**Hand-over after the visit to a data-centre operator**

They link switches, servers and storage inside one rack and want a passive SFP+ copper cable with a fixed plug at each end. Volume is 200,000 cables a year.

- Longest run between ports: 2.5 m. 10.3125 Gb/s each way, 100 ±10 ohm, no amplifiers. The host must be able to identify the cable; 0.1 W an end at most.
- Port, SFF-8432 (mm): cage 14.0 x 8.95 inside; plug 13.55 ±0.25 x 8.55 ±0.15, 47.5 ±0.2 from stop to nose, open underneath from 37.1, 11.9 wide. Catch for the cage's tab: starts 2.45 to 2.65 from the stop, 2.6 long, at most 2.65 wide, 0.40 to 0.75 high, lead-in 45 degrees at most.
- Host connector, SFF-8431: 20-contact card edge, 9.2 x 1.0, 2.25 above the underside, 3.2 inside the nose.
- Ports sit side by side and belly to belly; fingers reach only the top side. Outside the cage, also during release: 14 wide, 3 beyond the belly, 3.5 beyond the top, 70 out from the stop.
- Latched, it holds 90 N on the cable. Insertion takes 18 N at most, release 12.5 N. Release is one straight pull into the aisle, without tools, and the catch resets itself. A 40 N tug on the grip does no harm.
- The plug earths to all four cage walls near the mouth.
- Cables turn down to a 25 mm radius. Whole cable under 130 g.
- Indoor racks, 0 to 70 °C. Type and serial number readable near each end.

We are a cable-assembly firm with cutting, soldering, moulding and test lines. Our suppliers cover machining, turning, sheet metal, casting, plastics, rubber, springs, fasteners, plating, circuit boards, printing and bulk cable.

The designer's answer:

## What the port fixes

The port settles the front of the plug: section, nose, card edge and catch. I am free behind the stop, but only just: 14 mm of width, 3 mm under the belly, 3.5 mm over the top. All sizes run from the stop (x, positive toward the nose) and from the belly (z, negative toward the top).

Three loads count:
- 90 N on the cable, which ends on the catch's square rear face;
- a 40 N tug on the grip, for which I take 50 N;
- a finger's pull, which must free the catch below 12.5 N.

## A catch meant to hold 90 N and yield to a finger

| Choice | Taken | Alternative, and why it loses |
|---|---|---|
| Catch | Rigid rocker on a pivot | Cast spring tongue, 1.5 thick, from the body's rear end (11.5 long): sinking 0.65 strains it 1.5 x 1.5 x 0.65 / 11.5² = 1.1 %; zinc yields near 0.26 % |
| Release | Sliding tab with ramps | Swinging bail: needs a turn before the pull, and the brief asks for one straight pull |
| Housing split | Seam on the cable's axis | Tray with a solid rear wall: the boot's 7.8 flange cannot pass the 5.7 hole |
| Cable | 30 AWG, 4.4 across | 5.5 across: 70 g x (5.5/4.4)² = 109 g, so about 155 g with plugs |

Thinning the spring tongue to 0.3 mm cures the strain. But at the tooth's width, 90 N acting 0.47 mm off its middle then bends it at over 1,000 MPa.

The rocker's pivot is at x −2.4, z 0.45, close to the line of the cage's pull. A load at the tooth's mid-height passes 0.125 mm below the pivot and tends to raise the tooth. The tongue is 1.5 thick and about 2.5 wide behind the tooth: 90/3.75 = 24 MPa of tension, plus 90 x 1.075/0.94 = 103 MPa of bending, so 127 MPa. Each 1.4 mm pivot stub carries 45 N at 0.7 mm from its root: 45 x 0.7/0.27 = 117 MPa. Die-cast zinc yields at about 220 MPa.

The cover takes the stubs in U-shaped seats with 0.03 of play a side. The cover's own 0.03 on its dowels adds to it, so the tooth stays within 0.06 of its place, where the port allows 0.1. Seats with 0.075 a side would let it stray 0.105. Two 1.5 mm dowels pass the load to the bottom shell: 90/(2 x 1.77) = 25 MPa of shear.

Two 40 degree ramps on the tab lift the rocker's cams. The ramps are 1.15 high and start 0.1 below the cams, so the cams rise 1.05 on a 6.15 lever, about 9.8 degrees. The tooth's rear edge, 4.95 ahead of the pivot, drops 0.84 and ends 0.19 below the belly. The tab's stroke is 1.6.

The latch spring gives 1.6 to 3.1 N. At full lift the cams press with 3.1 x 5.0/6.15 = 2.5 N. With friction of 0.2 the ramps need about 3 N, and the tab's own spring adds 3.7 N: about 7 N in all. That second spring is there because the ramps alone would return the tab with less than 1 N.

## Bringing the grip round to the top

The latch is on the belly, the fingers are on the top, and the cable lies between. The tab leaves under the cover as a strap 7.4 x 0.9, widens into a ring round the boot, and ends in a loop above the cable. The ring's eye is 8.8 wide for a 6.8 boot. The loop's outer face is 2.95 beyond the plug's top.

At 50 N the section beside the slider's spring window carries 50/(3.5 x 0.9) = 16 MPa, and the loop's two side rims 50/(2 x 0.8 x 1.4) = 22 MPa, which suits nylon in plain tension. The loop is 9.3 mm off the strap's line, so the strap also flexes: if it kept its shape, it would see 50 x 9.3/1.0 = 465 MPa, far beyond nylon. Bends of 12 mm radius and a ring 1.3 thick spread that, but the strap must straighten and lean on the boot. Its stress then has to be worked out before release; if it is too high, the strap's section or the loop's offset must change.

## A housing that closes on a finished cable

The boot, sleeve and board are on the cable before the shells close, so both shells part at z −6, on the cable's axis. Hooks in the top shell's nose walls catch toes on the bottom shell, 0.04 tight. Swinging the top shell shut brings its dowels home, and two rivets hold the rear.

The cable's pull runs from the braid through a crimped sleeve to a shoulder in both shells: 90/4.7 = 19 MPa on the sleeve's end. The solder joints stay out of that path. A moulded block on the board grips the pairs' foil and covers the joints.

## Earthing across a 0.2 mm gap

The gap to the cage is 0.2 to 0.23 a side, too little for a spring with any travel. So the shells have a waist 13.1 wide just inside the cage's mouth, and one strip wraps it. Its arched fingers stand 14.5 across and 9.35 high when free; the cage presses them to 14.0 x 8.95. There are eight on the sides, six on top and four below.

## Pieces, materials, processes

| Piece | Material | Process, and what it asks |
|---|---|---|
| Shells, cover, latch | Zinc, nickel over copper | Hot-chamber die casting: thin walls, 1 to 3 degrees of draft, a side slide for each hook notch |
| EMI band | 301 spring stainless, 0.12 | Progressive die: slots wider than the strip is thick, corners of six thicknesses |
| Rivets | C10C steel, nickel | Cold headed, tail rolled at assembly |
| Pull tab | PA6 | Injection moulded: no undercuts, stepped parting |
| Boot | TPU | Moulded on the jacket: grooves that draw with the halves |
| Pair former | TPE hot melt | Moulded at low pressure on the soldered board |
| Sleeve | Copper | Cut from tube, crimped |
| Board | FR4, four layers, 1.0 | Etched, routed, reflowed |
| Label | PET, 0.05 | Die cut, wrapped |
| Latch and tab springs | 304 stainless, 0.28 wire | Coiled, with closed ends |

At 400,000 plugs a year, casting pays for its dies and forms seats, dowels, track and pivot cradle in one shot. Folded sheet would need most of these as added parts.

The cable is bought: two shielded 100 ohm pairs, braid, PVC jacket. So are the memory that identifies it and the small components, which are not drawn.

## Order of assembly

1. Thread both tabs on the cable, strip it, fold the braid back.
2. Mould the boots, then crimp the sleeves.
3. Solder the pairs to the boards, crossed between the ends; load the memories; mould the formers.
4. Lay board, sleeve and boot flange in the bottom shell; hook and swing the top shell shut.
5. Bring the tab forward over the boot into its track; add springs, latch and cover.
6. Set the rivets, spring the band on, test, label.

## Check against the brief

| Target | Verdict |
|---|---|
| 2.5 m run | Met: nominally 3 m of cable, drawn 2.85 m from nose to nose |
| 10.3125 Gb/s, 100 ±10 ohm | To be tested |
| Identification, 0.1 W | To be tested; the memory is not drawn, about 15 mW an end expected |
| Plug section and length | Met as drawn: 13.55 x 8.55, 13.34 wide at the belly after draft, 0.04 above the lower limit, so castings must be measured there; 47.5 to the nose |
| Open underside | Met: from 37.1, 11.9 wide; above the seam the room narrows to 11.7 at its roof |
| Catch | Size met as drawn: 2.55 wide, 0.65 to 0.7 high, 22 degree lead-in. Position to be tested: drawn 2.55 from the stop, 2.49 to 2.61 with the play in pivot and dowels, which leaves 0.04 to each limit for casting and plating |
| Card edge | Met in size: 9.2 x 1.0, 2.25 up, 3.2 inside; the 20 contacts are not drawn |
| Outside the cage | Met: 13.9 wide; latch heel 2.3 beyond the belly when released, 2.5 at its stop; loop 2.95 over the top; 62.1 out with the tab pulled |
| 90 N hold | To be tested; the tooth's loaded corner may see about 200 MPa, close to yield, and is drawn sharp: the latch first needs a radius there and its stress worked out |
| Insertion 18 N, release 12.5 N | To be tested; about 7 N expected to free the catch |
| One straight pull, self-resetting | Met by the ramps and two springs |
| 40 N tug | Not shown: the strap's bending must be worked out, then tested |
| Earthing on four walls | Met in fit; contact force to be tested |
| 25 mm bend | To be tested |
| 130 g | Met: two plugs of 23 g and about 70 g of cable, about 115 g |
| 0 to 70 °C | To be tested, above all zinc under lasting load |
| Marking | A white label is fitted near each end; its print is to be tested for legibility |
| 200,000 a year | The processes suit it; cycle times and line capacity for 400,000 plugs are still to be worked out |

Of these weak spots I accept the last two; the others stay open:
- Casting and plating have 0.04 mm to each limit of the tooth's position, and bottom shell, cover and latch share it. The first plated sets must show that the tooth keeps within both limits and that the stubs still turn freely. The latch's die can be corrected for the sets' mean error, but not for their scatter; if that is too wide, tooth and seats must be machined before plating.
- A cage that bears on the top of the tooth, above the pivot, would push it down instead of up. The height at which cages bear must be established; if it is above 0.45, the pivot must move further out.
- The offset loop makes the strap flex, with the stress at 50 N unsettled.
- Nothing seals the plug against dust or water.
- The riveted plug cannot be repaired; the cable is swapped whole.

design.py (build123d, millimetres) builds the pieces and their assembly, and ends with product, the parts list, where each made piece names the folder of its shop programs.

FILE: design.py
from math import asin, atan, cos, degrees, pi, radians, sin, tan

from build123d import *

# A plug's frame: x = 0 at the stop and +x toward the nose, z = 0 on the belly, the module's top toward -z.

# SFP module, SFF-8432: the faces that meet the cage
WIDTH, HEIGHT, NOSE_X, OPEN_X, OPEN_W, SIDE_X = 13.55, 8.55, 47.5, 37.1, 11.9, 41.8
TOOTH_X, TOOTH_L, TOOTH_W, TOOTH_H = 2.55, 2.6, 2.55, 0.65  # the catch lies in the middle of the standard's 2.45 to 2.65; plated, it is 2.65 wide at most
# SFP paddle card, SFF-8431: the tongue that enters the host connector
CARD_X, CARD_W, CARD_T, CARD_Z = 44.3, 9.2, 1.0, -2.25

# Shells
REAR_X, REAR_W, REAR_Z, SEAM_Z, NOSE_Z, LEAD_IN = -9.0, 13.9, -10.55, -6.0, -2.5, 0.5
WALL, FLOOR, EDGE_R, CORNER_R = 0.8, 1.1, 0.3, 0.4
SNUG, GAP, FIT, PLAY = 0.03, 0.05, 0.1, 0.3  # a locating, a close, a running and a free clearance
PINCH = 0.04  # what the rivets draw tight: hooks, crush pips and the sleeve's saddle
DRAFT, CORE_DRAFT, SHUT_DRAFT, PIP_DRAFT = 1, 2, 3, 10
WAIST_X, WAIST_W, WAIST_Z = 10.7, 13.1, (-8.35, -0.4)  # the band lies sunk in a waist from the stop to here
ROOM_W, ROOM_R, BULKHEAD_X, FRONT_WALL_X = 11.7, 0.7, (-6.9, -2.6), 35.2
LIP_T, LIP_H, TOE_L, HOOK_Z, HOOK_LAND, HOOK_LEAD = 0.7, 0.8, 1.2, -3.6, 0.4, 0.2
DOWEL_X, DOWEL_Y, DOWEL_D, DOWEL_H = -7.45, 5.45, 1.5, 0.8
SEAT_XS, SEAT_L, SEAT_Y, KEY_X, KEY_D = (20.0, 32.0), 1.8, 4.6, 28.0, 2.0  # the board's seats and keys
CRUSH_Y, CRUSH_D, CRUSH_H, CRUSH_DRAFT, RIB_D = 5.1, 0.7, 0.2, 30, 1.0  # pips and ribs that grip the board

# Cover and rivets
COVER_H, BRIDGE_L, NOTCH_D, NOTCH_DEPTH = 1.8, 0.85, 3.1, 0.9
FRAME_W, FRAME_X, BAR_W, ARM_W, FRAME_R = 10.5, -13.0, 1.3, 1.1, 0.9
RIVET_X, RIVET_Y, TAIL_D, TAIL_H, HOLLOW_D = -4.9, 4.8, 2.7, 0.45, 1.1
RIVET_D, RIVET_HOLE, HEAD_D, HEAD_H, HOLLOW_Z = 1.8, 2.0, 2.9, 0.6, 0.3
RIVET_L = COVER_H - REAR_Z - 2 * NOTCH_DEPTH

# Latch
BACK_W, BACK_X, DIMPLE_X, DIMPLE_D, DIMPLE_DEPTH = 4.8, (-9.1, -1.5), -8.2, 1.2, 0.2
PIVOT_X, PIVOT_Z, STUB_D, STUB_Y, ROCK = -2.4, 0.45, 1.4, 3.6, 11.5
STUB_PLAY = 0.15  # under the stubs; across them their seats are snug, since they place the tooth
LATCH_T, HEEL_Z, HUB_X, TONGUE_T, ROOT_T, TOOTH_LAND = 0.7, 1.2, -3.0, 1.5, 1.8, 1.0
CAM_X, CAM_Z, CAM_R, CAM_Y, CAM_W = -8.55, -0.2, 0.5, 1.8, 1.0
SLOT_X, SLOT_Z, SLOT_PLAY, POCKET_X, POCKET_D = -1.6, -2.95, 0.25, 2.45, 2.8
SPRING_X, SPRING_D, SPRING_WIRE, SPRING_L, PIP_D, PIP_L = 2.6, 2.3, 0.28, 3.2, 1.5, 0.5
SPRING_Z = -TONGUE_T - SPRING_L

# Pull tab
TAB_T, STRAP_W, STRAP_Z, LOOP_Z = 0.9, 7.4, -1.7, -11.0  # the heights are undersides
BEND_X, BEND_R, SWELL = (-32.0, -19.0), 12.0, 1.0  # the top bends later than the underside, which makes the ring 1.3 thick
RING_X, RING_W, RING_R = (-15.5, -19.0, -28.0, -35.0), 13.0, 4.0
EYE_X, EYE_Y, EYE_R = (-17.5, -20.5, -27.5, -34.0), (2.2, 4.4, 4.4, 1.4), 2.0
LOOP_X, LOOP_W, LOOP_RIM, LOOP_T, GRIP_W, GRIP_RIM = (-60.5, -53.0, -41.0), 12.5, 0.8, 1.4, 6.0, 1.4  # far end, widest place, near end
SLIDER_X, SLIDER_W, TRACK_Z, RAIL_W, STROKE = (-6.5, -3.0), 6.0, -2.45, 0.5, 1.6
RAMP_ANGLE, RAMP_H, RAMP_FOOT_X = 40, 1.15, -8.35
POST_X, RETURN_X, RETURN_L = -8.9, -8.1, 4.3  # the tab's spring and the post behind it
RETURN_Z = TRACK_Z + SPRING_D / 2

# EMI band
BAND_T, COLLAR_X = 0.12, (8.5, 10.5)
BAND_R = 6 * BAND_T  # hard strip, bent along its rolling direction
FOOT_Y, FOOT_KNEE_X, FOOT_TIP_W, FOOT_SLIT_X = (2.3, 5.8), 6.6, 1.7, 3.2
BOSS_X, BOSS_Y, BOSS_L, BOSS_W = 6.2, 4.4, 3.2, 1.0
FINGER_X, FINGER_W, SLIT_W, FINGER_R, FINGER_FLAT = 0.4, 1.45, 0.2, 1.0, 0.2
CREST_X, CREST_H, FOOT_CREST_H, SIDE_FINGERS = 3.6, 0.58, 0.6, 4  # a finger's arch
TOP_FINGERS, TOP_FINGERS_Y = 3, 3.4  # on each side of the middle

# Board, pairs and former
BOARD_X, BOARD_W, ROUTER_R = 14.0, 11.0, 0.5
PAIR_W, PAIR_T, PAIR_Y, WIRE_D, WIRE_PITCH, FOIL_X, WIRE_X = 1.7, 0.9, 2.4, 0.25, 0.8, 26.5, 29.0
FORMER_X, FORMER_W, FORMER_H = (21.0, 33.0), 8.6, 2.0

# Cable, boot and labels
CABLE_D = 4.4
JACKET_X, BRAID_D, SLEEVE_D, SLEEVE_L = -2.2, 4.7, 5.3, 3.9
BOOT_D, BOOT_END_D, BOOT_X = 6.8, 5.8, -37.0
GROOVE_X, GROOVE_PITCH, GROOVES, GROOVE_W, WEB_W = -19.3, 2.5, 5, 0.9, 1.8
BOOT_NECK_D, FLANGE_W = 5.7, 7.8
LABEL_L, LABEL_T, LABEL_HALF_TURNS, LABEL_GLUE = 26.0, 0.05, 3, 0.01
COIL_R, BUNDLE_R, STRANDS, LEAVE_ANGLE, TWIST = 74.0, 4.5, 6, 30, 20

TILT, LABEL_Z = degrees(atan((-REAR_Z - HEIGHT) / NOSE_X)), 7.0
PLUGS = [Pos(x, y) * Rot(Z=turn - 90) * Rot(Y=TILT) * Pos(Z=-REAR_Z) for x, y, turn in ((-63.2, -102.4, 22.2), (62.3, -95.6, -24.0))]
LABELS = [Location((x, y, LABEL_Z), (-90, lean, 0)) for x, y, lean in ((-82.8, -38.0, -2), (84.0, -29.5, 0))]
CUT = Mode.SUBTRACT


def level(z):
    """The sketch plane at z[0] that faces z[1]."""
    return Plane((0, 0, z[0]), x_dir=(1, 0, 0), z_dir=(0, 0, z[1] - z[0]))


def block(x, width, z, draft=CORE_DRAFT, corner=0, edge=0, y=0, mode=Mode.ADD):
    """A drafted pad or pocket from x[0] to x[1] that narrows from z[0] to z[1]; with y, one on each side."""
    with BuildPart(mode=Mode.PRIVATE) as part:
        with BuildSketch(level(z)) as plan:
            with Locations(*[(sum(x) / 2, v) for v in {y, -y}]):
                Rectangle(x[1] - x[0], width)
            if corner:
                fillet(plan.vertices(), corner)
        extrude(amount=abs(z[1] - z[0]), taper=draft)
        if edge:
            fillet(part.edges().filter_by(Axis.X).filter_by_position(Axis.Z, z[1] - GAP, z[1] + GAP), edge)
    return add(part.part, mode=mode)


def peg(x, d, z, draft=CORE_DRAFT, y=0, mode=Mode.ADD):
    """A drafted round boss or cored hole that narrows from z[0] to z[1]; with y, one on each side."""
    h = abs(z[1] - z[0])
    with Locations(level(z)), Locations(*[(x, v) for v in {y, -y}]):
        return Cone(d / 2, d / 2 - h * tan(radians(draft)), h, align=(Align.CENTER, Align.CENTER, Align.MIN), mode=mode)


def bore(x, d, mode=CUT, z=SEAM_Z):
    """A cylinder on the cable's axis."""
    with Locations((sum(x) / 2, 0, z)):
        return Cylinder(d / 2, x[1] - x[0], rotation=(0, 90, 0), mode=mode)


def dowels(z, way, mode=Mode.ADD):
    """Two tapered dowels, or their holes, which set one casting on the next."""
    hole = mode == CUT
    peg(DOWEL_X, DOWEL_D + 2 * SNUG * hole, (z, z + way * (DOWEL_H + FIT * hole)), PIP_DRAFT, DOWEL_Y, mode)


def stub_seat(mode):
    """The U-shaped bearing in the cover's underside, which takes the cage's pull from the latch's stubs."""
    with BuildSketch(Plane.XZ) as seat:
        with Locations((PIVOT_X, PIVOT_Z + STUB_D / 2 + GAP)):
            SlotOverall(2 * STUB_D, STUB_D + 2 * SNUG, rotation=90, align=(Align.MAX, Align.CENTER))
    extrude(seat.sketch, STUB_Y + PLAY / 2, both=True, mode=mode)


def mirrored(half):
    """An outline that is alike on both sides of the plug's middle."""
    return Polygon(*[(x, -y) for x, y in half], *half[::-1], align=None, mode=Mode.PRIVATE)


def rivet_notches(z):
    """U-shaped seats for the rivets' ends, open to the sides."""
    mouth = NOTCH_D + 2 * NOTCH_DEPTH * tan(radians(CORE_DRAFT))
    with BuildSketch(level(z)) as plan:
        with GridLocations(0, 2 * RIVET_Y + WIDTH / 2, 1, 2), Locations((RIVET_X, 0)):
            SlotCenterToCenter(WIDTH / 2, mouth, rotation=90)
    extrude(plan.sketch, abs(z[1] - z[0]), taper=CORE_DRAFT, mode=CUT)


def shell_body(rear_z, waist_z, front_z, front_x, rear_edge):
    """The outside of a shell from the seam: rear body, the band's waist, and the part that enters the cage."""
    block((REAR_X, 0), REAR_W, (SEAM_Z, rear_z), DRAFT, edge=rear_edge)
    block((RIVET_X, WAIST_X + WALL), WAIST_W, (SEAM_Z, waist_z), DRAFT, edge=BAND_R)
    block((WAIST_X, front_x), WIDTH, (SEAM_Z, front_z), DRAFT, edge=EDGE_R)


def cable_seats(side):
    """Half of the boot's seat, of its flange's groove and of the sleeve's saddle, which lies ahead of a shoulder.
    The saddle is wider than the sleeve, which drops in, and shallower, so that it presses at the crown"""
    block((REAR_X + WALL, BULKHEAD_X[0]), FLANGE_W + 2 * FIT, (SEAM_Z, SEAM_Z + side * (BOOT_NECK_D / 2 + GAP)), corner=CORNER_R, mode=CUT)
    bore((FRAME_X, REAR_X + WALL + PLAY), BOOT_NECK_D)
    bore((REAR_X, JACKET_X), CABLE_D)
    bore((JACKET_X - SLEEVE_L - GAP, JACKET_X + FIT), SLEEVE_D + 2 * GAP, z=SEAM_Z - side * (GAP + PINCH))


def toe_notch():
    """The notch in each nose wall, from the side. Its roof is the hook: swinging the shell shut levers it down on the toe."""
    end = OPEN_X + TOE_L + PLAY
    return [(OPEN_X, SEAM_Z), (end, SEAM_Z - PLAY), (end, HOOK_Z - PINCH), (OPEN_X + TOE_L - HOOK_LAND, HOOK_Z - PINCH), (OPEN_X, HOOK_Z + HOOK_LEAD)]


def make_top_shell():
    floor, nose_floor, rear_floor, under_card = WAIST_Z[0] + LATCH_T, WALL - HEIGHT, REAR_Z + WALL, CARD_Z - CARD_T
    lip_y = ROOM_W / 2 - GAP
    room_w = 2 * (lip_y - LIP_T)
    with BuildPart() as shell:
        shell_body(REAR_Z, WAIST_Z[0], -HEIGHT, NOSE_X, EDGE_R)
        # Nose walls, sloped at the tip
        block((OPEN_X, NOSE_X), (WIDTH - OPEN_W) / 2, (SEAM_Z, 0), DRAFT, y=(WIDTH + OPEN_W) / 4)
        with BuildSketch(Plane.XZ):
            Polygon((SIDE_X, 0), (NOSE_X, NOSE_Z), (NOSE_X, 0), align=None)
            Polygon((OPEN_X, -LEAD_IN), (OPEN_X + 2 * LEAD_IN, 0), (OPEN_X, 0), align=None)
            Polygon(*toe_notch(), align=None)
        extrude(amount=WIDTH, both=True, mode=CUT)
        # The room of the SFP host connector, with a lead-in
        block((OPEN_X, NOSE_X + WALL), OPEN_W, (SEAM_Z, nose_floor), SHUT_DRAFT, mode=CUT)
        chamfer(shell.edges().filter_by(Axis.Y).filter_by_position(Axis.Z, nose_floor - GAP, nose_floor + GAP).sort_by(Axis.X)[-1], EDGE_R)
        # The room for board and pairs, cored deeper in the rear body
        block((BULKHEAD_X[1], OPEN_X - 2 * WALL), room_w, (SEAM_Z, floor), corner=ROOM_R, edge=CORNER_R, mode=CUT)
        block((BULKHEAD_X[1], -WALL), room_w, (SEAM_Z, rear_floor), corner=ROOM_R, edge=CORNER_R, mode=CUT)
        block((JACKET_X - SLEEVE_L + WALL, BULKHEAD_X[1] - WALL), SLEEVE_D + PLAY, (SEAM_Z, rear_floor), corner=ROOM_R, edge=CORNER_R, mode=CUT)
        cable_seats(-1)
        # Lips that lap the seam inside the bottom shell's walls
        block((BULKHEAD_X[1] + ROOM_R, SEAT_XS[-1] + SEAT_L / 2), LIP_T, (SEAM_Z, SEAM_Z + LIP_H), y=lip_y - LIP_T / 2)
        # Posts whose crush pips press the board on its seats, and a wall that shields the gap under it
        for x in SEAT_XS:
            block((x - SEAT_L / 2 - PLAY, x + SEAT_L / 2 + PLAY), lip_y - SEAT_Y + 2 * PLAY, (floor, SEAM_Z), y=(lip_y + SEAT_Y) / 2)
            block((x - SEAT_L / 2, x + SEAT_L / 2), lip_y - SEAT_Y, (SEAM_Z, under_card - CRUSH_H), y=(lip_y + SEAT_Y) / 2)
            peg(x, CRUSH_D, (under_card - CRUSH_H, under_card + PINCH), CRUSH_DRAFT, y=CRUSH_Y)
        block((OPEN_X - WALL - PLAY, OPEN_X), CARD_W, (SEAM_Z, under_card - PLAY))
        dowels(SEAM_Z, 1)
        rivet_notches((REAR_Z, REAR_Z + NOTCH_DEPTH))
        peg(RIVET_X, RIVET_HOLE + PLAY, (SEAM_Z, REAR_Z + NOTCH_DEPTH), y=RIVET_Y, mode=CUT)
    return shell.part


def tooth_plan(x, margin=0):
    """The tongue from x to the tooth's point, seen from above."""
    side, land, tip = TOOTH_W / 2 + margin, TOOTH_X + TOOTH_LAND + margin, TOOTH_X + TOOTH_L + margin
    Polygon((x, -side), (land, -side), (tip, -CORNER_R - margin / 2), (tip, CORNER_R + margin / 2), (land, side), (x, side), align=None)


def make_bottom_shell():
    with BuildPart() as shell:
        shell_body(0, WAIST_Z[1], 0, OPEN_X - GAP, 0)
        with BuildSketch(Plane.XZ):
            Polygon((OPEN_X - 2 * LEAD_IN, 0), (OPEN_X, -LEAD_IN), (OPEN_X, 0), align=None)
        extrude(amount=WIDTH, both=True, mode=CUT)
        # Between the band's feet, the land on which the cage's tab lies; flush with it, the bosses that catch the feet
        with BuildSketch(Plane.XY.offset(WAIST_Z[1])):
            add(mirrored([(-WALL, FOOT_Y[0] - FIT), (FOOT_KNEE_X, FOOT_Y[0] - FIT), (WAIST_X + PLAY, FOOT_Y[1] - FOOT_TIP_W + FIT)]))
        extrude(amount=-WAIST_Z[1], taper=CORE_DRAFT)
        block((BOSS_X - BOSS_L / 2, BOSS_X + BOSS_L / 2), BOSS_W, (WAIST_Z[1], 0), corner=CORNER_R, y=BOSS_Y)
        # The room for board and pairs, the window for the card, and toes for the top shell's hooks
        block((BULKHEAD_X[1], FRONT_WALL_X), ROOM_W, (SEAM_Z, -FLOOR), corner=ROOM_R, edge=CORNER_R, mode=CUT)
        block((FRONT_WALL_X - WALL, OPEN_X + WALL), CARD_W + 2 * PLAY, (SEAM_Z, CARD_Z + PLAY), SHUT_DRAFT, mode=CUT)
        block((OPEN_X - WALL, OPEN_X + TOE_L), WALL, (SEAM_Z, HOOK_Z), DRAFT, y=(WIDTH - WALL) / 2)
        # Seats for the board, ribs that grip its edges, and keys in its notches
        for x in SEAT_XS:
            block((x - SEAT_L, x + SEAT_L), ROOM_W / 2 - SEAT_Y + PLAY, (-FLOOR, CARD_Z), y=(ROOM_W / 2 + SEAT_Y + PLAY) / 2)
            peg(x, RIB_D, (CARD_Z, CARD_Z - CARD_T), PIP_DRAFT, y=(BOARD_W + RIB_D) / 2)
        peg(KEY_X, KEY_D - GAP, (-FLOOR, CARD_Z - CARD_T - PLAY), y=BOARD_W / 2)
        # Metal under the pivot, the tongue's slot and the spring's pocket
        block((BULKHEAD_X[1] - WALL, 0), 2 * (STUB_Y + WALL), (-FLOOR, TRACK_Z - LATCH_T), corner=CORNER_R)
        block((HUB_X - WALL, TOOTH_X + TOOTH_L + PLAY + WALL), TOOTH_W + 2 * (SLOT_PLAY + WALL), (-FLOOR, SLOT_Z - LATCH_T), corner=WALL)
        for z, x in ((-FLOOR, (0, WAIST_X)), (TRACK_Z - LATCH_T, (HUB_X, -PLAY))):
            fillet(shell.edges().filter_by_position(Axis.Z, z - GAP, z + GAP).filter_by_position(Axis.X, *x).filter_by_position(Axis.Y, -TOOTH_W, TOOTH_W), EDGE_R)
        peg(POCKET_X, POCKET_D + 2 * LATCH_T, (SLOT_Z, SPRING_Z - LATCH_T))
        cable_seats(1)
        # The slider's track; behind it the sill that ends the stroke and bears the ramps, and the post for the tab's spring
        block((REAR_X + WALL, -BRIDGE_L), SLIDER_W + PLAY + FIT, (0, TRACK_Z), mode=CUT)
        fillet(shell.edges().filter_by(Axis.Y).filter_by_position(Axis.Z, TRACK_Z - GAP, TRACK_Z + GAP).filter_by_position(Axis.X, PIVOT_X, 0), EDGE_R)
        block((REAR_X - WALL, SLIDER_X[0]), SLIDER_W + PLAY + FIT, (0, STRAP_Z), mode=CUT)
        block((POST_X, RETURN_X - GAP), SPRING_D - FIT, (STRAP_Z, 0))
        with Locations((PIVOT_X, 0, PIVOT_Z)):  # a cradle for the stubs
            Cylinder(STUB_D / 2 + STUB_PLAY, 2 * STUB_Y + PLAY, rotation=(90, 0, 0), mode=CUT)
        # The slot into which tongue and tooth sink, and the spring's pocket under it
        with BuildPart(mode=CUT) as slot:
            with BuildSketch(level((0, SLOT_Z))) as plan:
                tooth_plan(SLOT_X, SLOT_PLAY)
                fillet(plan.vertices(), CORNER_R + GAP)
            extrude(amount=-SLOT_Z, taper=CORE_DRAFT)
            fillet(slot.edges().group_by(Axis.Z)[0], EDGE_R)
        peg(POCKET_X, POCKET_D, (SLOT_Z + EDGE_R, SPRING_Z), mode=CUT)
        dowels(SEAM_Z, 1, CUT)
        dowels(0, -1, CUT)
        peg(RIVET_X, RIVET_HOLE + PLAY + FIT, (SEAM_Z, 0), y=RIVET_Y, mode=CUT)
    return shell.part


def make_latch_cover():
    """Two lands, joined in front by the bridge that stops the tongue, and behind by a frame that guides the tab."""
    inset = -SEAM_Z * tan(radians(DRAFT))
    with BuildPart() as cover:
        block((REAR_X + inset, 0), REAR_W - 2 * inset, (0, COVER_H), edge=EDGE_R)
        block((FRAME_X, DOWEL_X), FRAME_W, (0, COVER_H), corner=FRAME_R)
        block((FRAME_X + BAR_W, BACK_X[0]), FRAME_W - 2 * ARM_W, (COVER_H, 0), corner=CORNER_R, mode=CUT)
        block((BACK_X[0] - WALL, -BRIDGE_L), BACK_W + PLAY + FIT, (COVER_H, 0), mode=CUT)
        block((PIVOT_X, WALL), BACK_W + PLAY + FIT, (COVER_H, COVER_H - PLAY), mode=CUT)
        # Lugs that guide the strap's edges, and rails that keep the slider down
        block((FRAME_X + FIT, FRAME_X + BAR_W), ARM_W - FIT, (0, STRAP_Z), y=(STRAP_W + ARM_W + FIT) / 2)
        block((POST_X, SLIDER_X[1] - PLAY), RAIL_W, (0, STRAP_Z + TAB_T + PLAY / 2), y=(SLIDER_W - RAIL_W + FIT) / 2)
        stub_seat(CUT)
        dowels(0, -1)
        rivet_notches((COVER_H, COVER_H - NOTCH_DEPTH))
        peg(RIVET_X, RIVET_HOLE + GAP, (0, COVER_H - NOTCH_DEPTH), y=RIVET_Y, mode=CUT)
    return cover.part

def make_latch():
    """A rocker: when the tab's ramps lift its cams, its tooth sinks out of the cage's tab."""
    with BuildPart() as latch:
        # The back, between the cover's lands, and under it the hub
        block(BACK_X, BACK_W, (PIVOT_Z, COVER_H))
        block((HUB_X, BACK_X[1]), BACK_W, (PIVOT_Z, -ROOT_T))
        # The tongue, with the SFP latch post on it: square toward the stop, sloped toward the nose
        with BuildSketch(level((0, -ROOT_T))):
            tooth_plan(PIVOT_X)
        extrude(amount=ROOT_T, taper=CORE_DRAFT)
        with BuildSketch():
            tooth_plan(TOOTH_X)
        extrude(amount=TOOTH_H, taper=DRAFT)
        with BuildSketch(Plane.XZ):
            Polygon((TOOTH_X + TOOTH_L, 0), (TOOTH_X + TOOTH_L, TOOTH_H), (TOOTH_X + TOOTH_LAND, TOOTH_H), align=None)
            Polygon((-BRIDGE_L, -ROOT_T), (WAIST_X, -ROOT_T), (WAIST_X, -TONGUE_T), (SPRING_X - POCKET_D / 2, -TONGUE_T), align=None)
            # Room to rock: the heel keeps clear of a plug in the port opposite, and the hub of the slider
            Polygon((BACK_X[0], HEEL_Z), (PIVOT_X, COVER_H), (BACK_X[0], COVER_H), align=None)
            Polygon((HUB_X, PIVOT_Z), (HUB_X, -ROOT_T), (PIVOT_X, -ROOT_T), align=None)
        extrude(amount=BACK_W, both=True, mode=CUT)
        peg(DIMPLE_X, DIMPLE_D, (COVER_H, HEEL_Z + FIT - DIMPLE_DEPTH), PIP_DRAFT, mode=CUT)
        # The tongue's gusset, stubs, cams and the spring's pip
        with BuildSketch(Plane.XZ):
            Polygon((PIVOT_X, 0), (BACK_X[1] + PIVOT_Z, 0), (BACK_X[1], PIVOT_Z), (PIVOT_X, PIVOT_Z), align=None)
        extrude(amount=TOOTH_W / 2, both=True)
        with Locations((PIVOT_X, 0, PIVOT_Z)):
            Cylinder(STUB_D / 2, 2 * STUB_Y, rotation=(90, 0, 0))
        with BuildSketch(Plane.XZ.offset(CAM_Y), Plane.XZ.offset(-CAM_Y)):
            SlotCenterPoint((CAM_X, (CAM_Z + PIVOT_Z) / 2), (CAM_X, CAM_Z), 2 * CAM_R)
        extrude(amount=CAM_W / 2, both=True)
        peg(SPRING_X, PIP_D, (-TONGUE_T, -TONGUE_T - PIP_L), PIP_DRAFT)
    return latch.part


def coil(length):
    """The envelope of a coil spring, as fitted."""
    with BuildPart() as spring:
        with BuildSketch():
            Circle(SPRING_D / 2)
            Circle(SPRING_D / 2 - SPRING_WIRE, mode=CUT)
        extrude(amount=length)
    return spring.part


def make_latch_spring():
    """Under the tongue: it holds the tooth up with 1.6 to 3.1 N"""
    return coil(SPRING_L)


def make_tab_spring():
    """In the slider's window: it draws the tab home with 1.8 to 3.7 N"""
    return coil(RETURN_L)


def tab_course(reach):
    """The tab's underside from the side: over the boot, down round it, and on under the cable."""
    return FilletPolyline((SLIDER_X[1] + reach, STRAP_Z), (BEND_X[1], STRAP_Z), (BEND_X[0], LOOP_Z), (LOOP_X[0] - reach, LOOP_Z), radius=BEND_R)


def loop_plan(rim=0, end_rim=0):
    """The finger loop's egg shape, or its opening inside a rim."""
    far, middle, near = LOOP_X
    with BuildSketch(mode=Mode.PRIVATE) as plan:
        with BuildLine():
            EllipticalCenterArc((middle, 0), near - middle - rim, LOOP_W / 2 - rim, start_angle=-90, arc_size=180)
            EllipticalCenterArc((middle, 0), middle - far - end_rim, LOOP_W / 2 - rim, start_angle=90, arc_size=180)
        make_face()
    return plan.sketch


def make_pull_tab():
    """It slides rearward under the latch until its slider meets the shell's sill, and its own spring draws it home."""
    strap_x, top, window_w = REAR_X - PLAY, STRAP_Z + TAB_T, SPRING_D + 2 * FIT
    with BuildPart() as tab:
        with BuildSketch(Plane.XZ):
            with BuildLine():
                under = tab_course(2 * SWELL)
                over = Pos(-SWELL, TAB_T) * under
                add(over)
                Line(under @ 0, over @ 0)
                Line(under @ 1, over @ 1)
            make_face()
        extrude(amount=WIDTH, both=True)
        with BuildSketch() as plan:
            add(mirrored([(strap_x, STRAP_W / 2), *zip(RING_X, (STRAP_W / 2, RING_W / 2, RING_W / 2, STRAP_W / 2)), (LOOP_X[1], STRAP_W / 2)]))
            fillet(plan.vertices().filter_by_position(Axis.X, RING_X[3], RING_X[0]), RING_R)
            with BuildSketch(mode=CUT) as eye:
                add(mirrored([*zip(EYE_X, EYE_Y)]))
                fillet(eye.vertices(), EYE_R)
            add(loop_plan())
            add(loop_plan(LOOP_RIM, LOOP_RIM), mode=CUT)
            with Locations((SLIDER_X[1], 0)):
                Rectangle(SLIDER_X[1] - strap_x, SLIDER_W, align=(Align.MAX, Align.CENTER))
        extrude(amount=LOOP_Z - TAB_T, mode=Mode.INTERSECT)
        # The loop is deeper than the strap, and wider at its end for the finger
        with BuildSketch(Plane.XY.offset(LOOP_Z + TAB_T)):
            with Locations((LOOP_X[0], 0)):
                Rectangle(LOOP_W, GRIP_W)
            add(loop_plan(), mode=Mode.INTERSECT)
            add(loop_plan(LOOP_RIM, GRIP_RIM), mode=CUT)
            add(loop_plan() - loop_plan(LOOP_RIM, LOOP_RIM))
        extrude(amount=-LOOP_T)
        # The slider, with a window for spring and post, and the ramps that lift the latch's cams
        block(SLIDER_X, SLIDER_W, (STRAP_Z, TRACK_Z), DRAFT)
        block((RETURN_X + RETURN_L, SLIDER_X[1]), window_w, (top, TRACK_Z + SPRING_D), DRAFT)
        block((POST_X, RETURN_X + RETURN_L), window_w, (top, TRACK_Z), 0, mode=CUT)
        with BuildSketch(Plane.XZ.offset(CAM_Y), Plane.XZ.offset(-CAM_Y)):
            crest = RAMP_FOOT_X + RAMP_H / tan(radians(RAMP_ANGLE))
            Polygon((RAMP_FOOT_X, top), (crest + TAB_T, top), (crest + TAB_T - FIT, top + RAMP_H), (crest, top + RAMP_H), align=None)
        extrude(amount=CAM_W / 2, both=True)
    return tab.part


def finger_course(crest_h):
    """The corners of a spring finger's inner face, from the collar's front edge to its tip: (x, height over the waist)."""
    return [(COLLAR_X[1], 0), (COLLAR_X[0] - FINGER_FLAT, 0), (CREST_X, crest_h), (FINGER_X, 0)]


def spring_finger(crest_h, width):
    with BuildPart(mode=Mode.PRIVATE) as finger:
        with BuildSketch(Plane.XZ):
            with BuildLine():
                FilletPolyline(*finger_course(crest_h), radius=FINGER_R)
                offset(amount=BAND_T, side=Side.RIGHT)
            make_face()
        extrude(amount=width / 2, both=True)
    return finger.part


def foot_plan(tip_x):
    """One foot of the band: (x, y) round its outline."""
    inner, outer = FOOT_Y
    return [(tip_x, inner), (FOOT_KNEE_X, inner), (COLLAR_X[1], outer - FOOT_TIP_W), (COLLAR_X[1], outer), (tip_x, outer)]


def make_emi_band():
    """Its fingers are drawn free, 14.5 across and 9.35 high; the SFP cage presses them to 14 x 8.95, with 4.8 N on each side and 6.2 N above and below."""
    finger, middle, height = spring_finger(CREST_H, FINGER_W), sum(WAIST_Z) / 2, WAIST_Z[1] - WAIST_Z[0]
    with BuildPart() as band:
        # Each foot is one wide arch, slit into two fingers, with a slot that snaps over its boss
        add(Pos(Z=WAIST_Z[1]) * spring_finger(FOOT_CREST_H, WIDTH))
        with BuildSketch():
            Polygon(*foot_plan(0), align=None)
            with Locations((BOSS_X, BOSS_Y)):
                SlotOverall(BOSS_L + 2 * FIT, BOSS_W + 2 * FIT, mode=CUT)
            with Locations((0, sum(FOOT_Y) / 2)):
                SlotOverall(2 * FOOT_SLIT_X, SLIT_W, mode=CUT)
            mirror(about=Plane.XZ)
        extrude(amount=COVER_H, both=True, mode=Mode.INTERSECT)
        # The collar, open between the feet
        with BuildSketch(Plane.YZ.offset(COLLAR_X[0])):
            with Locations((0, middle)):
                RectangleRounded(WAIST_W + 2 * BAND_T, height + 2 * BAND_T, BAND_R + BAND_T)
                RectangleRounded(WAIST_W, height, BAND_R, mode=CUT)
            Rectangle(2 * FOOT_Y[1], height, mode=CUT)
        extrude(amount=COLLAR_X[1] - COLLAR_X[0])
        # Fingers on both sides and the top
        for side in (1, -1):
            with Locations(Location((0, side * WAIST_W / 2, middle), (-side * 90, 0, 0))), GridLocations(0, FINGER_W + SLIT_W, 1, SIDE_FINGERS):
                add(finger)
            with Locations(Location((0, side * TOP_FINGERS_Y, WAIST_Z[0]), (180, 0, 0))), GridLocations(0, FINGER_W + SLIT_W, 1, TOP_FINGERS):
                add(finger)
    return band.part


def make_rivet(tail=0):
    """Semi-tubular rivet with its head under z = 0, rolled over; with tail, as headed and so much longer."""
    with BuildPart() as rivet:
        Cylinder(HEAD_D / 2, HEAD_H, align=(Align.CENTER, Align.CENTER, Align.MAX))
        fillet(rivet.edges().sort_by(Axis.Z)[0], EDGE_R)
        Cylinder(RIVET_D / 2, RIVET_L + tail, align=(Align.CENTER, Align.CENTER, Align.MIN))
        if not tail:
            with Locations((0, 0, RIVET_L)):
                Cylinder(TAIL_D / 2, TAIL_H, align=(Align.CENTER, Align.CENTER, Align.MIN))
        with Locations((0, 0, RIVET_L - HOLLOW_Z)):
            Cylinder(HOLLOW_D / 2, RIVET_L, align=(Align.CENTER, Align.CENTER, Align.MIN), mode=CUT)
        if not tail:
            fillet(rivet.edges().filter_by(GeomType.CIRCLE).group_by(Axis.Z)[-1], EDGE_R)
    return rivet.part


def board_plan():
    with BuildSketch() as plan:
        with Locations((BOARD_X, 0)):
            Rectangle(CARD_X - BOARD_X, CARD_W, align=(Align.MIN, Align.CENTER))
            Rectangle(FRONT_WALL_X - PLAY - BOARD_X, BOARD_W, align=(Align.MIN, Align.CENTER))
        chamfer(plan.vertices().group_by(Axis.X)[-1], EDGE_R)
        fillet(plan.vertices().group_by(Axis.X)[1].filter_by_position(Axis.Y, -CARD_W / 2, CARD_W / 2), ROUTER_R)
        with Locations((KEY_X, 0)), GridLocations(0, BOARD_W, 1, 2):  # notches for the keys
            Circle(KEY_D / 2, mode=CUT)
    return plan.sketch


def make_paddle_board():
    with BuildPart() as board:
        add(board_plan())
        extrude(amount=CARD_T)
    return board.part


def make_cable_pairs():
    """The stripped end of the bought cable: two foil-wrapped pairs, with conductors and drains on the board's pads.
    One plug's transmit pair is the other's receive pair"""
    face = CARD_Z - CARD_T
    stations = [(JACKET_X, PAIR_W / 2 - GAP, SEAM_Z), (POCKET_X + POCKET_D / 2 + LATCH_T, PAIR_Y - WIRE_PITCH, SEAM_Z),  # straight on under the spring's pocket
                (BOARD_X - PAIR_T, PAIR_Y, face - PAIR_T / 2), (FOIL_X, PAIR_Y, face - PAIR_T / 2)]
    with BuildPart() as pairs:  # one solid, though conductors and drains are insulated from each other
        for x, y, z in stations:
            with BuildSketch(Plane.YZ.offset(x)), Locations((y, z)):
                SlotOverall(PAIR_W, PAIR_T)
        loft(ruled=True)
        for start, end in ((-0.5, -0.5), (0.5, 0.5), (-1, -1.5)):  # two conductors and the drain, in pitches from the pair's middle
            for x, y, lift in ((FOIL_X, start, PAIR_T / 2), (FOIL_X + WIRE_PITCH, end, WIRE_D / 2), (WIRE_X, end, WIRE_D / 2)):
                with BuildSketch(Plane.YZ.offset(x)), Locations((PAIR_Y + y * WIRE_PITCH, face - lift)):
                    Circle(WIRE_D / 2)
            loft(ruled=True)
        mirror(about=Plane.XZ)
    return pairs.part


def make_pair_former():
    """Hot melt, moulded on the board: it grips the pairs' foil and buries the solder joints"""
    pairs = make_cable_pairs()
    with BuildPart() as former:
        block(FORMER_X, FORMER_W, (CARD_Z - CARD_T, CARD_Z - CARD_T - FORMER_H), SHUT_DRAFT, corner=CORNER_R)
        add(pairs, mode=CUT)
    return former.part


def make_cable_end():
    """The end of the bought cable's jacket, with the braid folded back over it, inside boot and sleeve."""
    with BuildPart() as jacket:
        bore((BOOT_X, JACKET_X), CABLE_D, Mode.ADD)
        bore((JACKET_X - SLEEVE_L, JACKET_X), BRAID_D, Mode.ADD)
    return jacket.part


def make_crimp_sleeve():
    """Crimped to this size in a round die, it grips the folded-back braid and bonds it to the shells"""
    with BuildPart() as sleeve:
        bore((JACKET_X - SLEEVE_L, JACKET_X), SLEEVE_D, Mode.ADD)
        bore((JACKET_X - SLEEVE_L, JACKET_X), BRAID_D)
    return sleeve.part


def make_boot():
    front, flange_x = REAR_X - GAP, (REAR_X + WALL + 2 * GAP, BULKHEAD_X[0] - 2 * GAP)
    with BuildPart() as boot:
        with BuildSketch(Plane.XY.offset(SEAM_Z)) as half:
            Polygon((BOOT_X, 0), (front, 0), (front, BOOT_D / 2), (GROOVE_X, BOOT_D / 2), (BOOT_X, BOOT_END_D / 2), align=None)
        revolve(axis=Axis((0, 0, SEAM_Z), (1, 0, 0)))
        # Flex grooves, each pair a quarter turn from the last
        for k in range(GROOVES):
            with Locations(Location((GROOVE_X - k * GROOVE_PITCH, 0, SEAM_Z), (90 * (k + 1), 0, 0))), GridLocations(0, WEB_W + BOOT_D, 1, 2):
                Box(GROOVE_W, BOOT_D, 2 * BOOT_D, mode=CUT)
        # Neck and flange, which the shells trap
        bore((front, flange_x[0]), BOOT_NECK_D, Mode.ADD)
        with BuildSketch(Plane.YZ.offset(flange_x[0])), Locations((0, SEAM_Z)):
            SlotOverall(FLANGE_W, BOOT_NECK_D)
        extrude(amount=flange_x[1] - flange_x[0])
        bore((BOOT_X, 0), CABLE_D)
    return boot.part


def label_radius(k):
    """Inside the label's k-th half turn: each whole turn lies on the last, and on its adhesive."""
    return CABLE_D / 2 + k * (LABEL_T + LABEL_GLUE) / 2


def make_label():
    """It goes one and a half times round the cable, and so sticks to its own back."""
    with BuildPart() as label:
        with BuildSketch():
            with BuildLine():
                ends = []
                for out in (0, LABEL_T):  # its inner and its outer face
                    end = Vector(LABEL_T, label_radius(0) + out)
                    for k in range(LABEL_HALF_TURNS):
                        heading = Vector((-1) ** (k + 1), 0)
                        end = JernArc(Line(end, end + heading * 2 * LABEL_T) @ 1, heading, label_radius(k) + out, 180) @ 1
                    ends.append(end)
                Line(*ends)
                Line((LABEL_T, label_radius(0)), (LABEL_T, label_radius(0) + LABEL_T))
            make_face()
        extrude(amount=LABEL_L)
    return label.part


def at(place, x=0, y=0, z=0):
    """A point of a plug's or label's frame, in the product's."""
    return (place * Pos(x, y, z)).position


def way(place, x=0, y=0, z=0):
    return at(place, x, y, z) - place.position


def coil_point(angle):
    """The turns lie side by side round a ring, and each moves on to its neighbour's place."""
    phase = radians(180 + (angle - 90 - 180 * (STRANDS - 1)) / STRANDS + TWIST * sin(radians(2 * angle)))
    r = COIL_R + BUNDLE_R * cos(phase)
    return Vector(r * cos(radians(angle)), r * sin(radians(angle)), BUNDLE_R * (1 + sin(phase)) + CABLE_D / 2)


def cable_course():
    """Points and headings from the right plug's boot, through its label and the coil, to the left plug's."""
    (left, right), (left_label, right_label) = PLUGS, LABELS
    coil = range(LEAVE_ANGLE, 360 * (STRANDS - 1) + 181 - LEAVE_ANGLE, 20)
    return [*[(at(right, x, 0, SEAM_Z), way(right, x=-1)) for x in (JACKET_X, BOOT_X)], *[(at(right_label, z=z), way(right_label, z=1)) for z in (0, LABEL_L)],
            *[(coil_point(a), (coil_point(a + 1) - coil_point(a - 1)).normalized()) for a in coil],
            *[(at(left_label, z=z), way(left_label, z=-1)) for z in (LABEL_L, 0)], *[(at(left, x, 0, SEAM_Z), way(left, x=1)) for x in (BOOT_X, JACKET_X)]]


if __name__ == "__main__":
    top_shell, bottom_shell, cover, latch, spring = make_top_shell(), make_bottom_shell(), make_latch_cover(), make_latch(), make_latch_spring()
    tab, tab_spring, band, rivet, board, former = make_pull_tab(), make_tab_spring(), make_emi_band(), make_rivet(), make_paddle_board(), make_pair_former()
    cable_end, pairs, sleeve, boot, label = make_cable_end(), make_cable_pairs(), make_crimp_sleeve(), make_boot(), make_label()
    assembly = Compound(children=[
        *[plug * top_shell for plug in PLUGS],  # Top shell
        *[plug * bottom_shell for plug in PLUGS],  # Bottom shell
        *[plug * cover for plug in PLUGS],  # Latch cover
        *[plug * latch for plug in PLUGS],  # Latch
        *[plug * Pos(SPRING_X, 0, SPRING_Z) * spring for plug in PLUGS],  # Latch spring
        *[plug * tab for plug in PLUGS],  # Pull tab
        *[plug * Location((RETURN_X, 0, RETURN_Z), (0, 90, 0)) * tab_spring for plug in PLUGS],  # Tab spring
        *[plug * band for plug in PLUGS],  # EMI band
        *[plug * Pos(RIVET_X, y, REAR_Z + NOTCH_DEPTH) * rivet for plug in PLUGS for y in (-RIVET_Y, RIVET_Y)],  # Rivet
        *[plug * Location((0, 0, CARD_Z), (180, 0, 0)) * board for plug in PLUGS],  # Paddle board
        *[plug * former for plug in PLUGS],  # Pair former
        *[plug * sleeve for plug in PLUGS],  # Crimp sleeve
        *[plug * boot for plug in PLUGS],  # Boot
        *[place * label for place in LABELS],  # Label
        *[plug * pairs for plug in PLUGS],  # Twinax pairs
        *[plug * cable_end for plug in PLUGS],  # Cable end
    ])

    twinax = "twinax cable, 2 shielded pairs 30 AWG 100 ohm, braid, PVC jacket 4.4, 3 m"
    ends = list(enumerate(PLUGS, 1))
    product = {
        "name": "SFP+ 10GbE passive twinax direct attach cable, 3 m",
        "yearly": 200000,
        "pieces": {
            "Top shell": {"folder": "top_shell", "material": "zinc", "finish": "nickel"},
            "Bottom shell": {"folder": "bottom_shell", "material": "zinc", "finish": "nickel"},
            "Latch cover": {"folder": "latch_cover", "material": "zinc", "finish": "nickel"},
            "Latch": {"folder": "latch", "material": "zinc", "finish": "nickel"},
            "Latch spring": {"folder": "latch_spring", "material": "stainless steel 304", "finish": "stainless steel"},
            "Pull tab": {"folder": "pull_tab", "material": "PA6", "finish": "black plastic", "flexible": True},
            "Tab spring": {"folder": "tab_spring", "material": "stainless steel 304", "finish": "stainless steel"},
            "EMI band": {"folder": "emi_band", "material": "stainless spring steel 301", "finish": "stainless steel", "flexible": True},
            "Rivet": {"folder": "rivet", "material": "cold-heading steel C10C", "finish": "nickel", "set": True},
            "Paddle board": {"folder": "paddle_board", "material": "FR4", "finish": "green"},
            "Pair former": {"folder": "pair_former", "material": "TPE", "finish": "clear"},
            "Crimp sleeve": {"folder": "crimp_sleeve", "material": "copper", "finish": "copper", "set": True},
            "Boot": {"folder": "boot", "material": "TPU", "finish": "black rubber"},
            "Label": {"folder": "label", "material": "PET", "finish": "white plastic", "flexible": True},
            # Pairs, ends and the drawn cable between them are one bought length
            "Twinax pairs": {"bought": twinax, "material": "copper", "finish": "#3f8fd0 plastic", "grams": 0.2},
            "Cable end": {"bought": twinax, "material": "PVC", "finish": "black rubber", "grams": 1},
        },
        "bodies": {"cable": [], **{f"tab {n}": [f"Pull tab-{n}"] for n, _ in ends}, **{f"latch {n}": [f"Latch-{n}"] for n, _ in ends}},
        "joins": [join for n, _ in ends for join in (
            [f"Boot-{n}", f"Cable end-{n}", "overmould"], [f"Crimp sleeve-{n}", f"Cable end-{n}", "crimp"],
            [f"Twinax pairs-{n}", f"Paddle board-{n}", "solder"], [f"EMI band-{n}", f"Bottom shell-{n}", "snap"],
            [f"Pair former-{n}", f"Paddle board-{n}", "overmould"], [f"Pair former-{n}", f"Twinax pairs-{n}", "overmould"],
            *[[f"Rivet-{k}", f"Latch cover-{n}", "stake"] for k in (2 * n - 1, 2 * n)])],
        "joints": [joint for n, plug in ends for joint in (
            {"name": f"pull {n}", "type": "slide", "on": "cable", "moves": f"tab {n}", "at": at(plug, SLIDER_X[0], 0, STRAP_Z), "axis": way(plug, x=-1), "range": [0, STROKE]},
            {"name": f"latch {n}", "type": "hinge", "on": "cable", "moves": f"latch {n}", "at": at(plug, PIVOT_X, 0, PIVOT_Z), "axis": way(plug, y=1), "range": [0, ROCK]})],
        "stops": [stop for n, _ in ends for stop in (
            {"joint": f"pull {n}", "at": 0, "between": [f"Pull tab-{n}", f"Bottom shell-{n}"]},
            {"joint": f"pull {n}", "at": STROKE, "between": [f"Pull tab-{n}", f"Bottom shell-{n}"]},
            {"joint": f"latch {n}", "at": 0, "between": [f"Latch-{n}", f"Latch cover-{n}"]},
            {"joint": f"latch {n}", "at": ROCK, "between": [f"Latch-{n}", f"Bottom shell-{n}"]})],
        "followers": [{"joint": f"latch {n}", "between": [f"Latch-{n}", f"Pull tab-{n}"], "toward": -1} for n, _ in ends],
        "springs": [spring for n, plug in ends for spring in (
            {"copy": f"Latch spring-{n}", "from": ["cable", at(plug, SPRING_X, 0, SPRING_Z)], "to": [f"latch {n}", at(plug, SPRING_X, 0, -TONGUE_T)]},
            {"copy": f"Tab spring-{n}", "from": ["cable", at(plug, RETURN_X, 0, RETURN_Z)], "to": [f"tab {n}", at(plug, RETURN_X + RETURN_L, 0, RETURN_Z)]})],
        "cables": [{"d": CABLE_D, "finish": "black rubber", "through": [["cable", point, heading] for point, heading in cable_course()]}],

        "order": [step for n, plug in ends for step in (
            {"put": [f"Cable end-{n}"], "from": way(plug, z=1), "travel": 20},
            {"put": [f"Boot-{n}"], "in_place": "poured"},  # injection moulded on the jacket
            {"put": [f"Crimp sleeve-{n}"], "from": way(plug, x=1), "travel": 15},
            {"put": [f"Twinax pairs-{n}"], "from": way(plug, x=1), "travel": 15},  # they are spread and stripped once the sleeve is on
            {"put": [f"Paddle board-{n}"], "from": way(plug, z=1), "travel": 15},
            {"put": [f"Pair former-{n}"], "in_place": "poured"},  # moulded at low pressure
            {"put": [f"Bottom shell-{n}"], "from": way(plug, z=1), "travel": 15},
            {"put": [f"Top shell-{n}"], "turn": {"at": at(plug, OPEN_X), "axis": way(plug, y=-1), "angle": 8}, "path": [way(plug, x=TOE_L), way(plug, z=-15)]},
            # The tab is threaded on the bare cable at the start; it now comes forward over the boot, tilted, and its slider drops into the track
            {"put": [f"Pull tab-{n}"], "turn": {"at": at(plug, sum(BEND_X) / 2, 0, SEAM_Z), "axis": way(plug, y=-1), "angle": 15}, "path": [way(plug, x=-40)]},
            {"put": [f"Tab spring-{n}"], "from": way(plug, z=1), "travel": 15},
            {"put": [f"Latch spring-{n}"], "from": way(plug, z=1), "travel": 15},
            {"put": [f"Latch-{n}"], "from": way(plug, z=1), "travel": 15},
            {"put": [f"Latch cover-{n}"], "from": way(plug, z=1), "travel": 15},
            {"put": [f"Rivet-{2 * n - 1}", f"Rivet-{2 * n}"], "from": way(plug, z=-1), "travel": 20},
            {"put": [f"EMI band-{n}"], "in_place": "opened"},  # sprung open by 4.4 a side, it closes over the bosses
            {"put": [f"Label-{n}"], "in_place": "wound"})],
        "show": [{"move": {"pull 1": STROKE}, "seconds": 1}, {"move": {"pull 1": 0}, "seconds": 1}, {"move": {"pull 2": STROKE}, "seconds": 1}, {"move": {"pull 2": 0}, "seconds": 1},
                 {"move": {"pull 1": STROKE, "pull 2": STROKE}, "seconds": 1}, {"move": {"pull 1": 0, "pull 2": 0}, "seconds": 1}],
        "spec": {"mates": [["Top shell-1", "SFP module"], ["Top shell-2", "SFP module"]],
                 "swap": {"pull": way(PLUGS[0], x=-1), "grip": "Pull tab-1", "release": "pull 1", "tools": False},
                 # The rock that sinks the tooth's height; the ramps give 10 degrees
                 "work": [{"drive": f"pull {n}", "by": "finger", "out": f"latch {n}", "travel": degrees(asin(TOOTH_H / (TOOTH_X - PIVOT_X)))} for n, _ in ends],
                 "loads": [{"on": "Latch-1", "newtons": 90, "way": way(PLUGS[0], x=1), "at": at(PLUGS[0], TOOTH_X, 0, TOOTH_H / 2)}, {"joint": "pull 1", "newtons": 50}],
                 "volts": 3.3, "watts": 0.03, "celsius": [0, 70],
                 "grams": 115},  # two plugs of 23, and 3 m of cable
    }
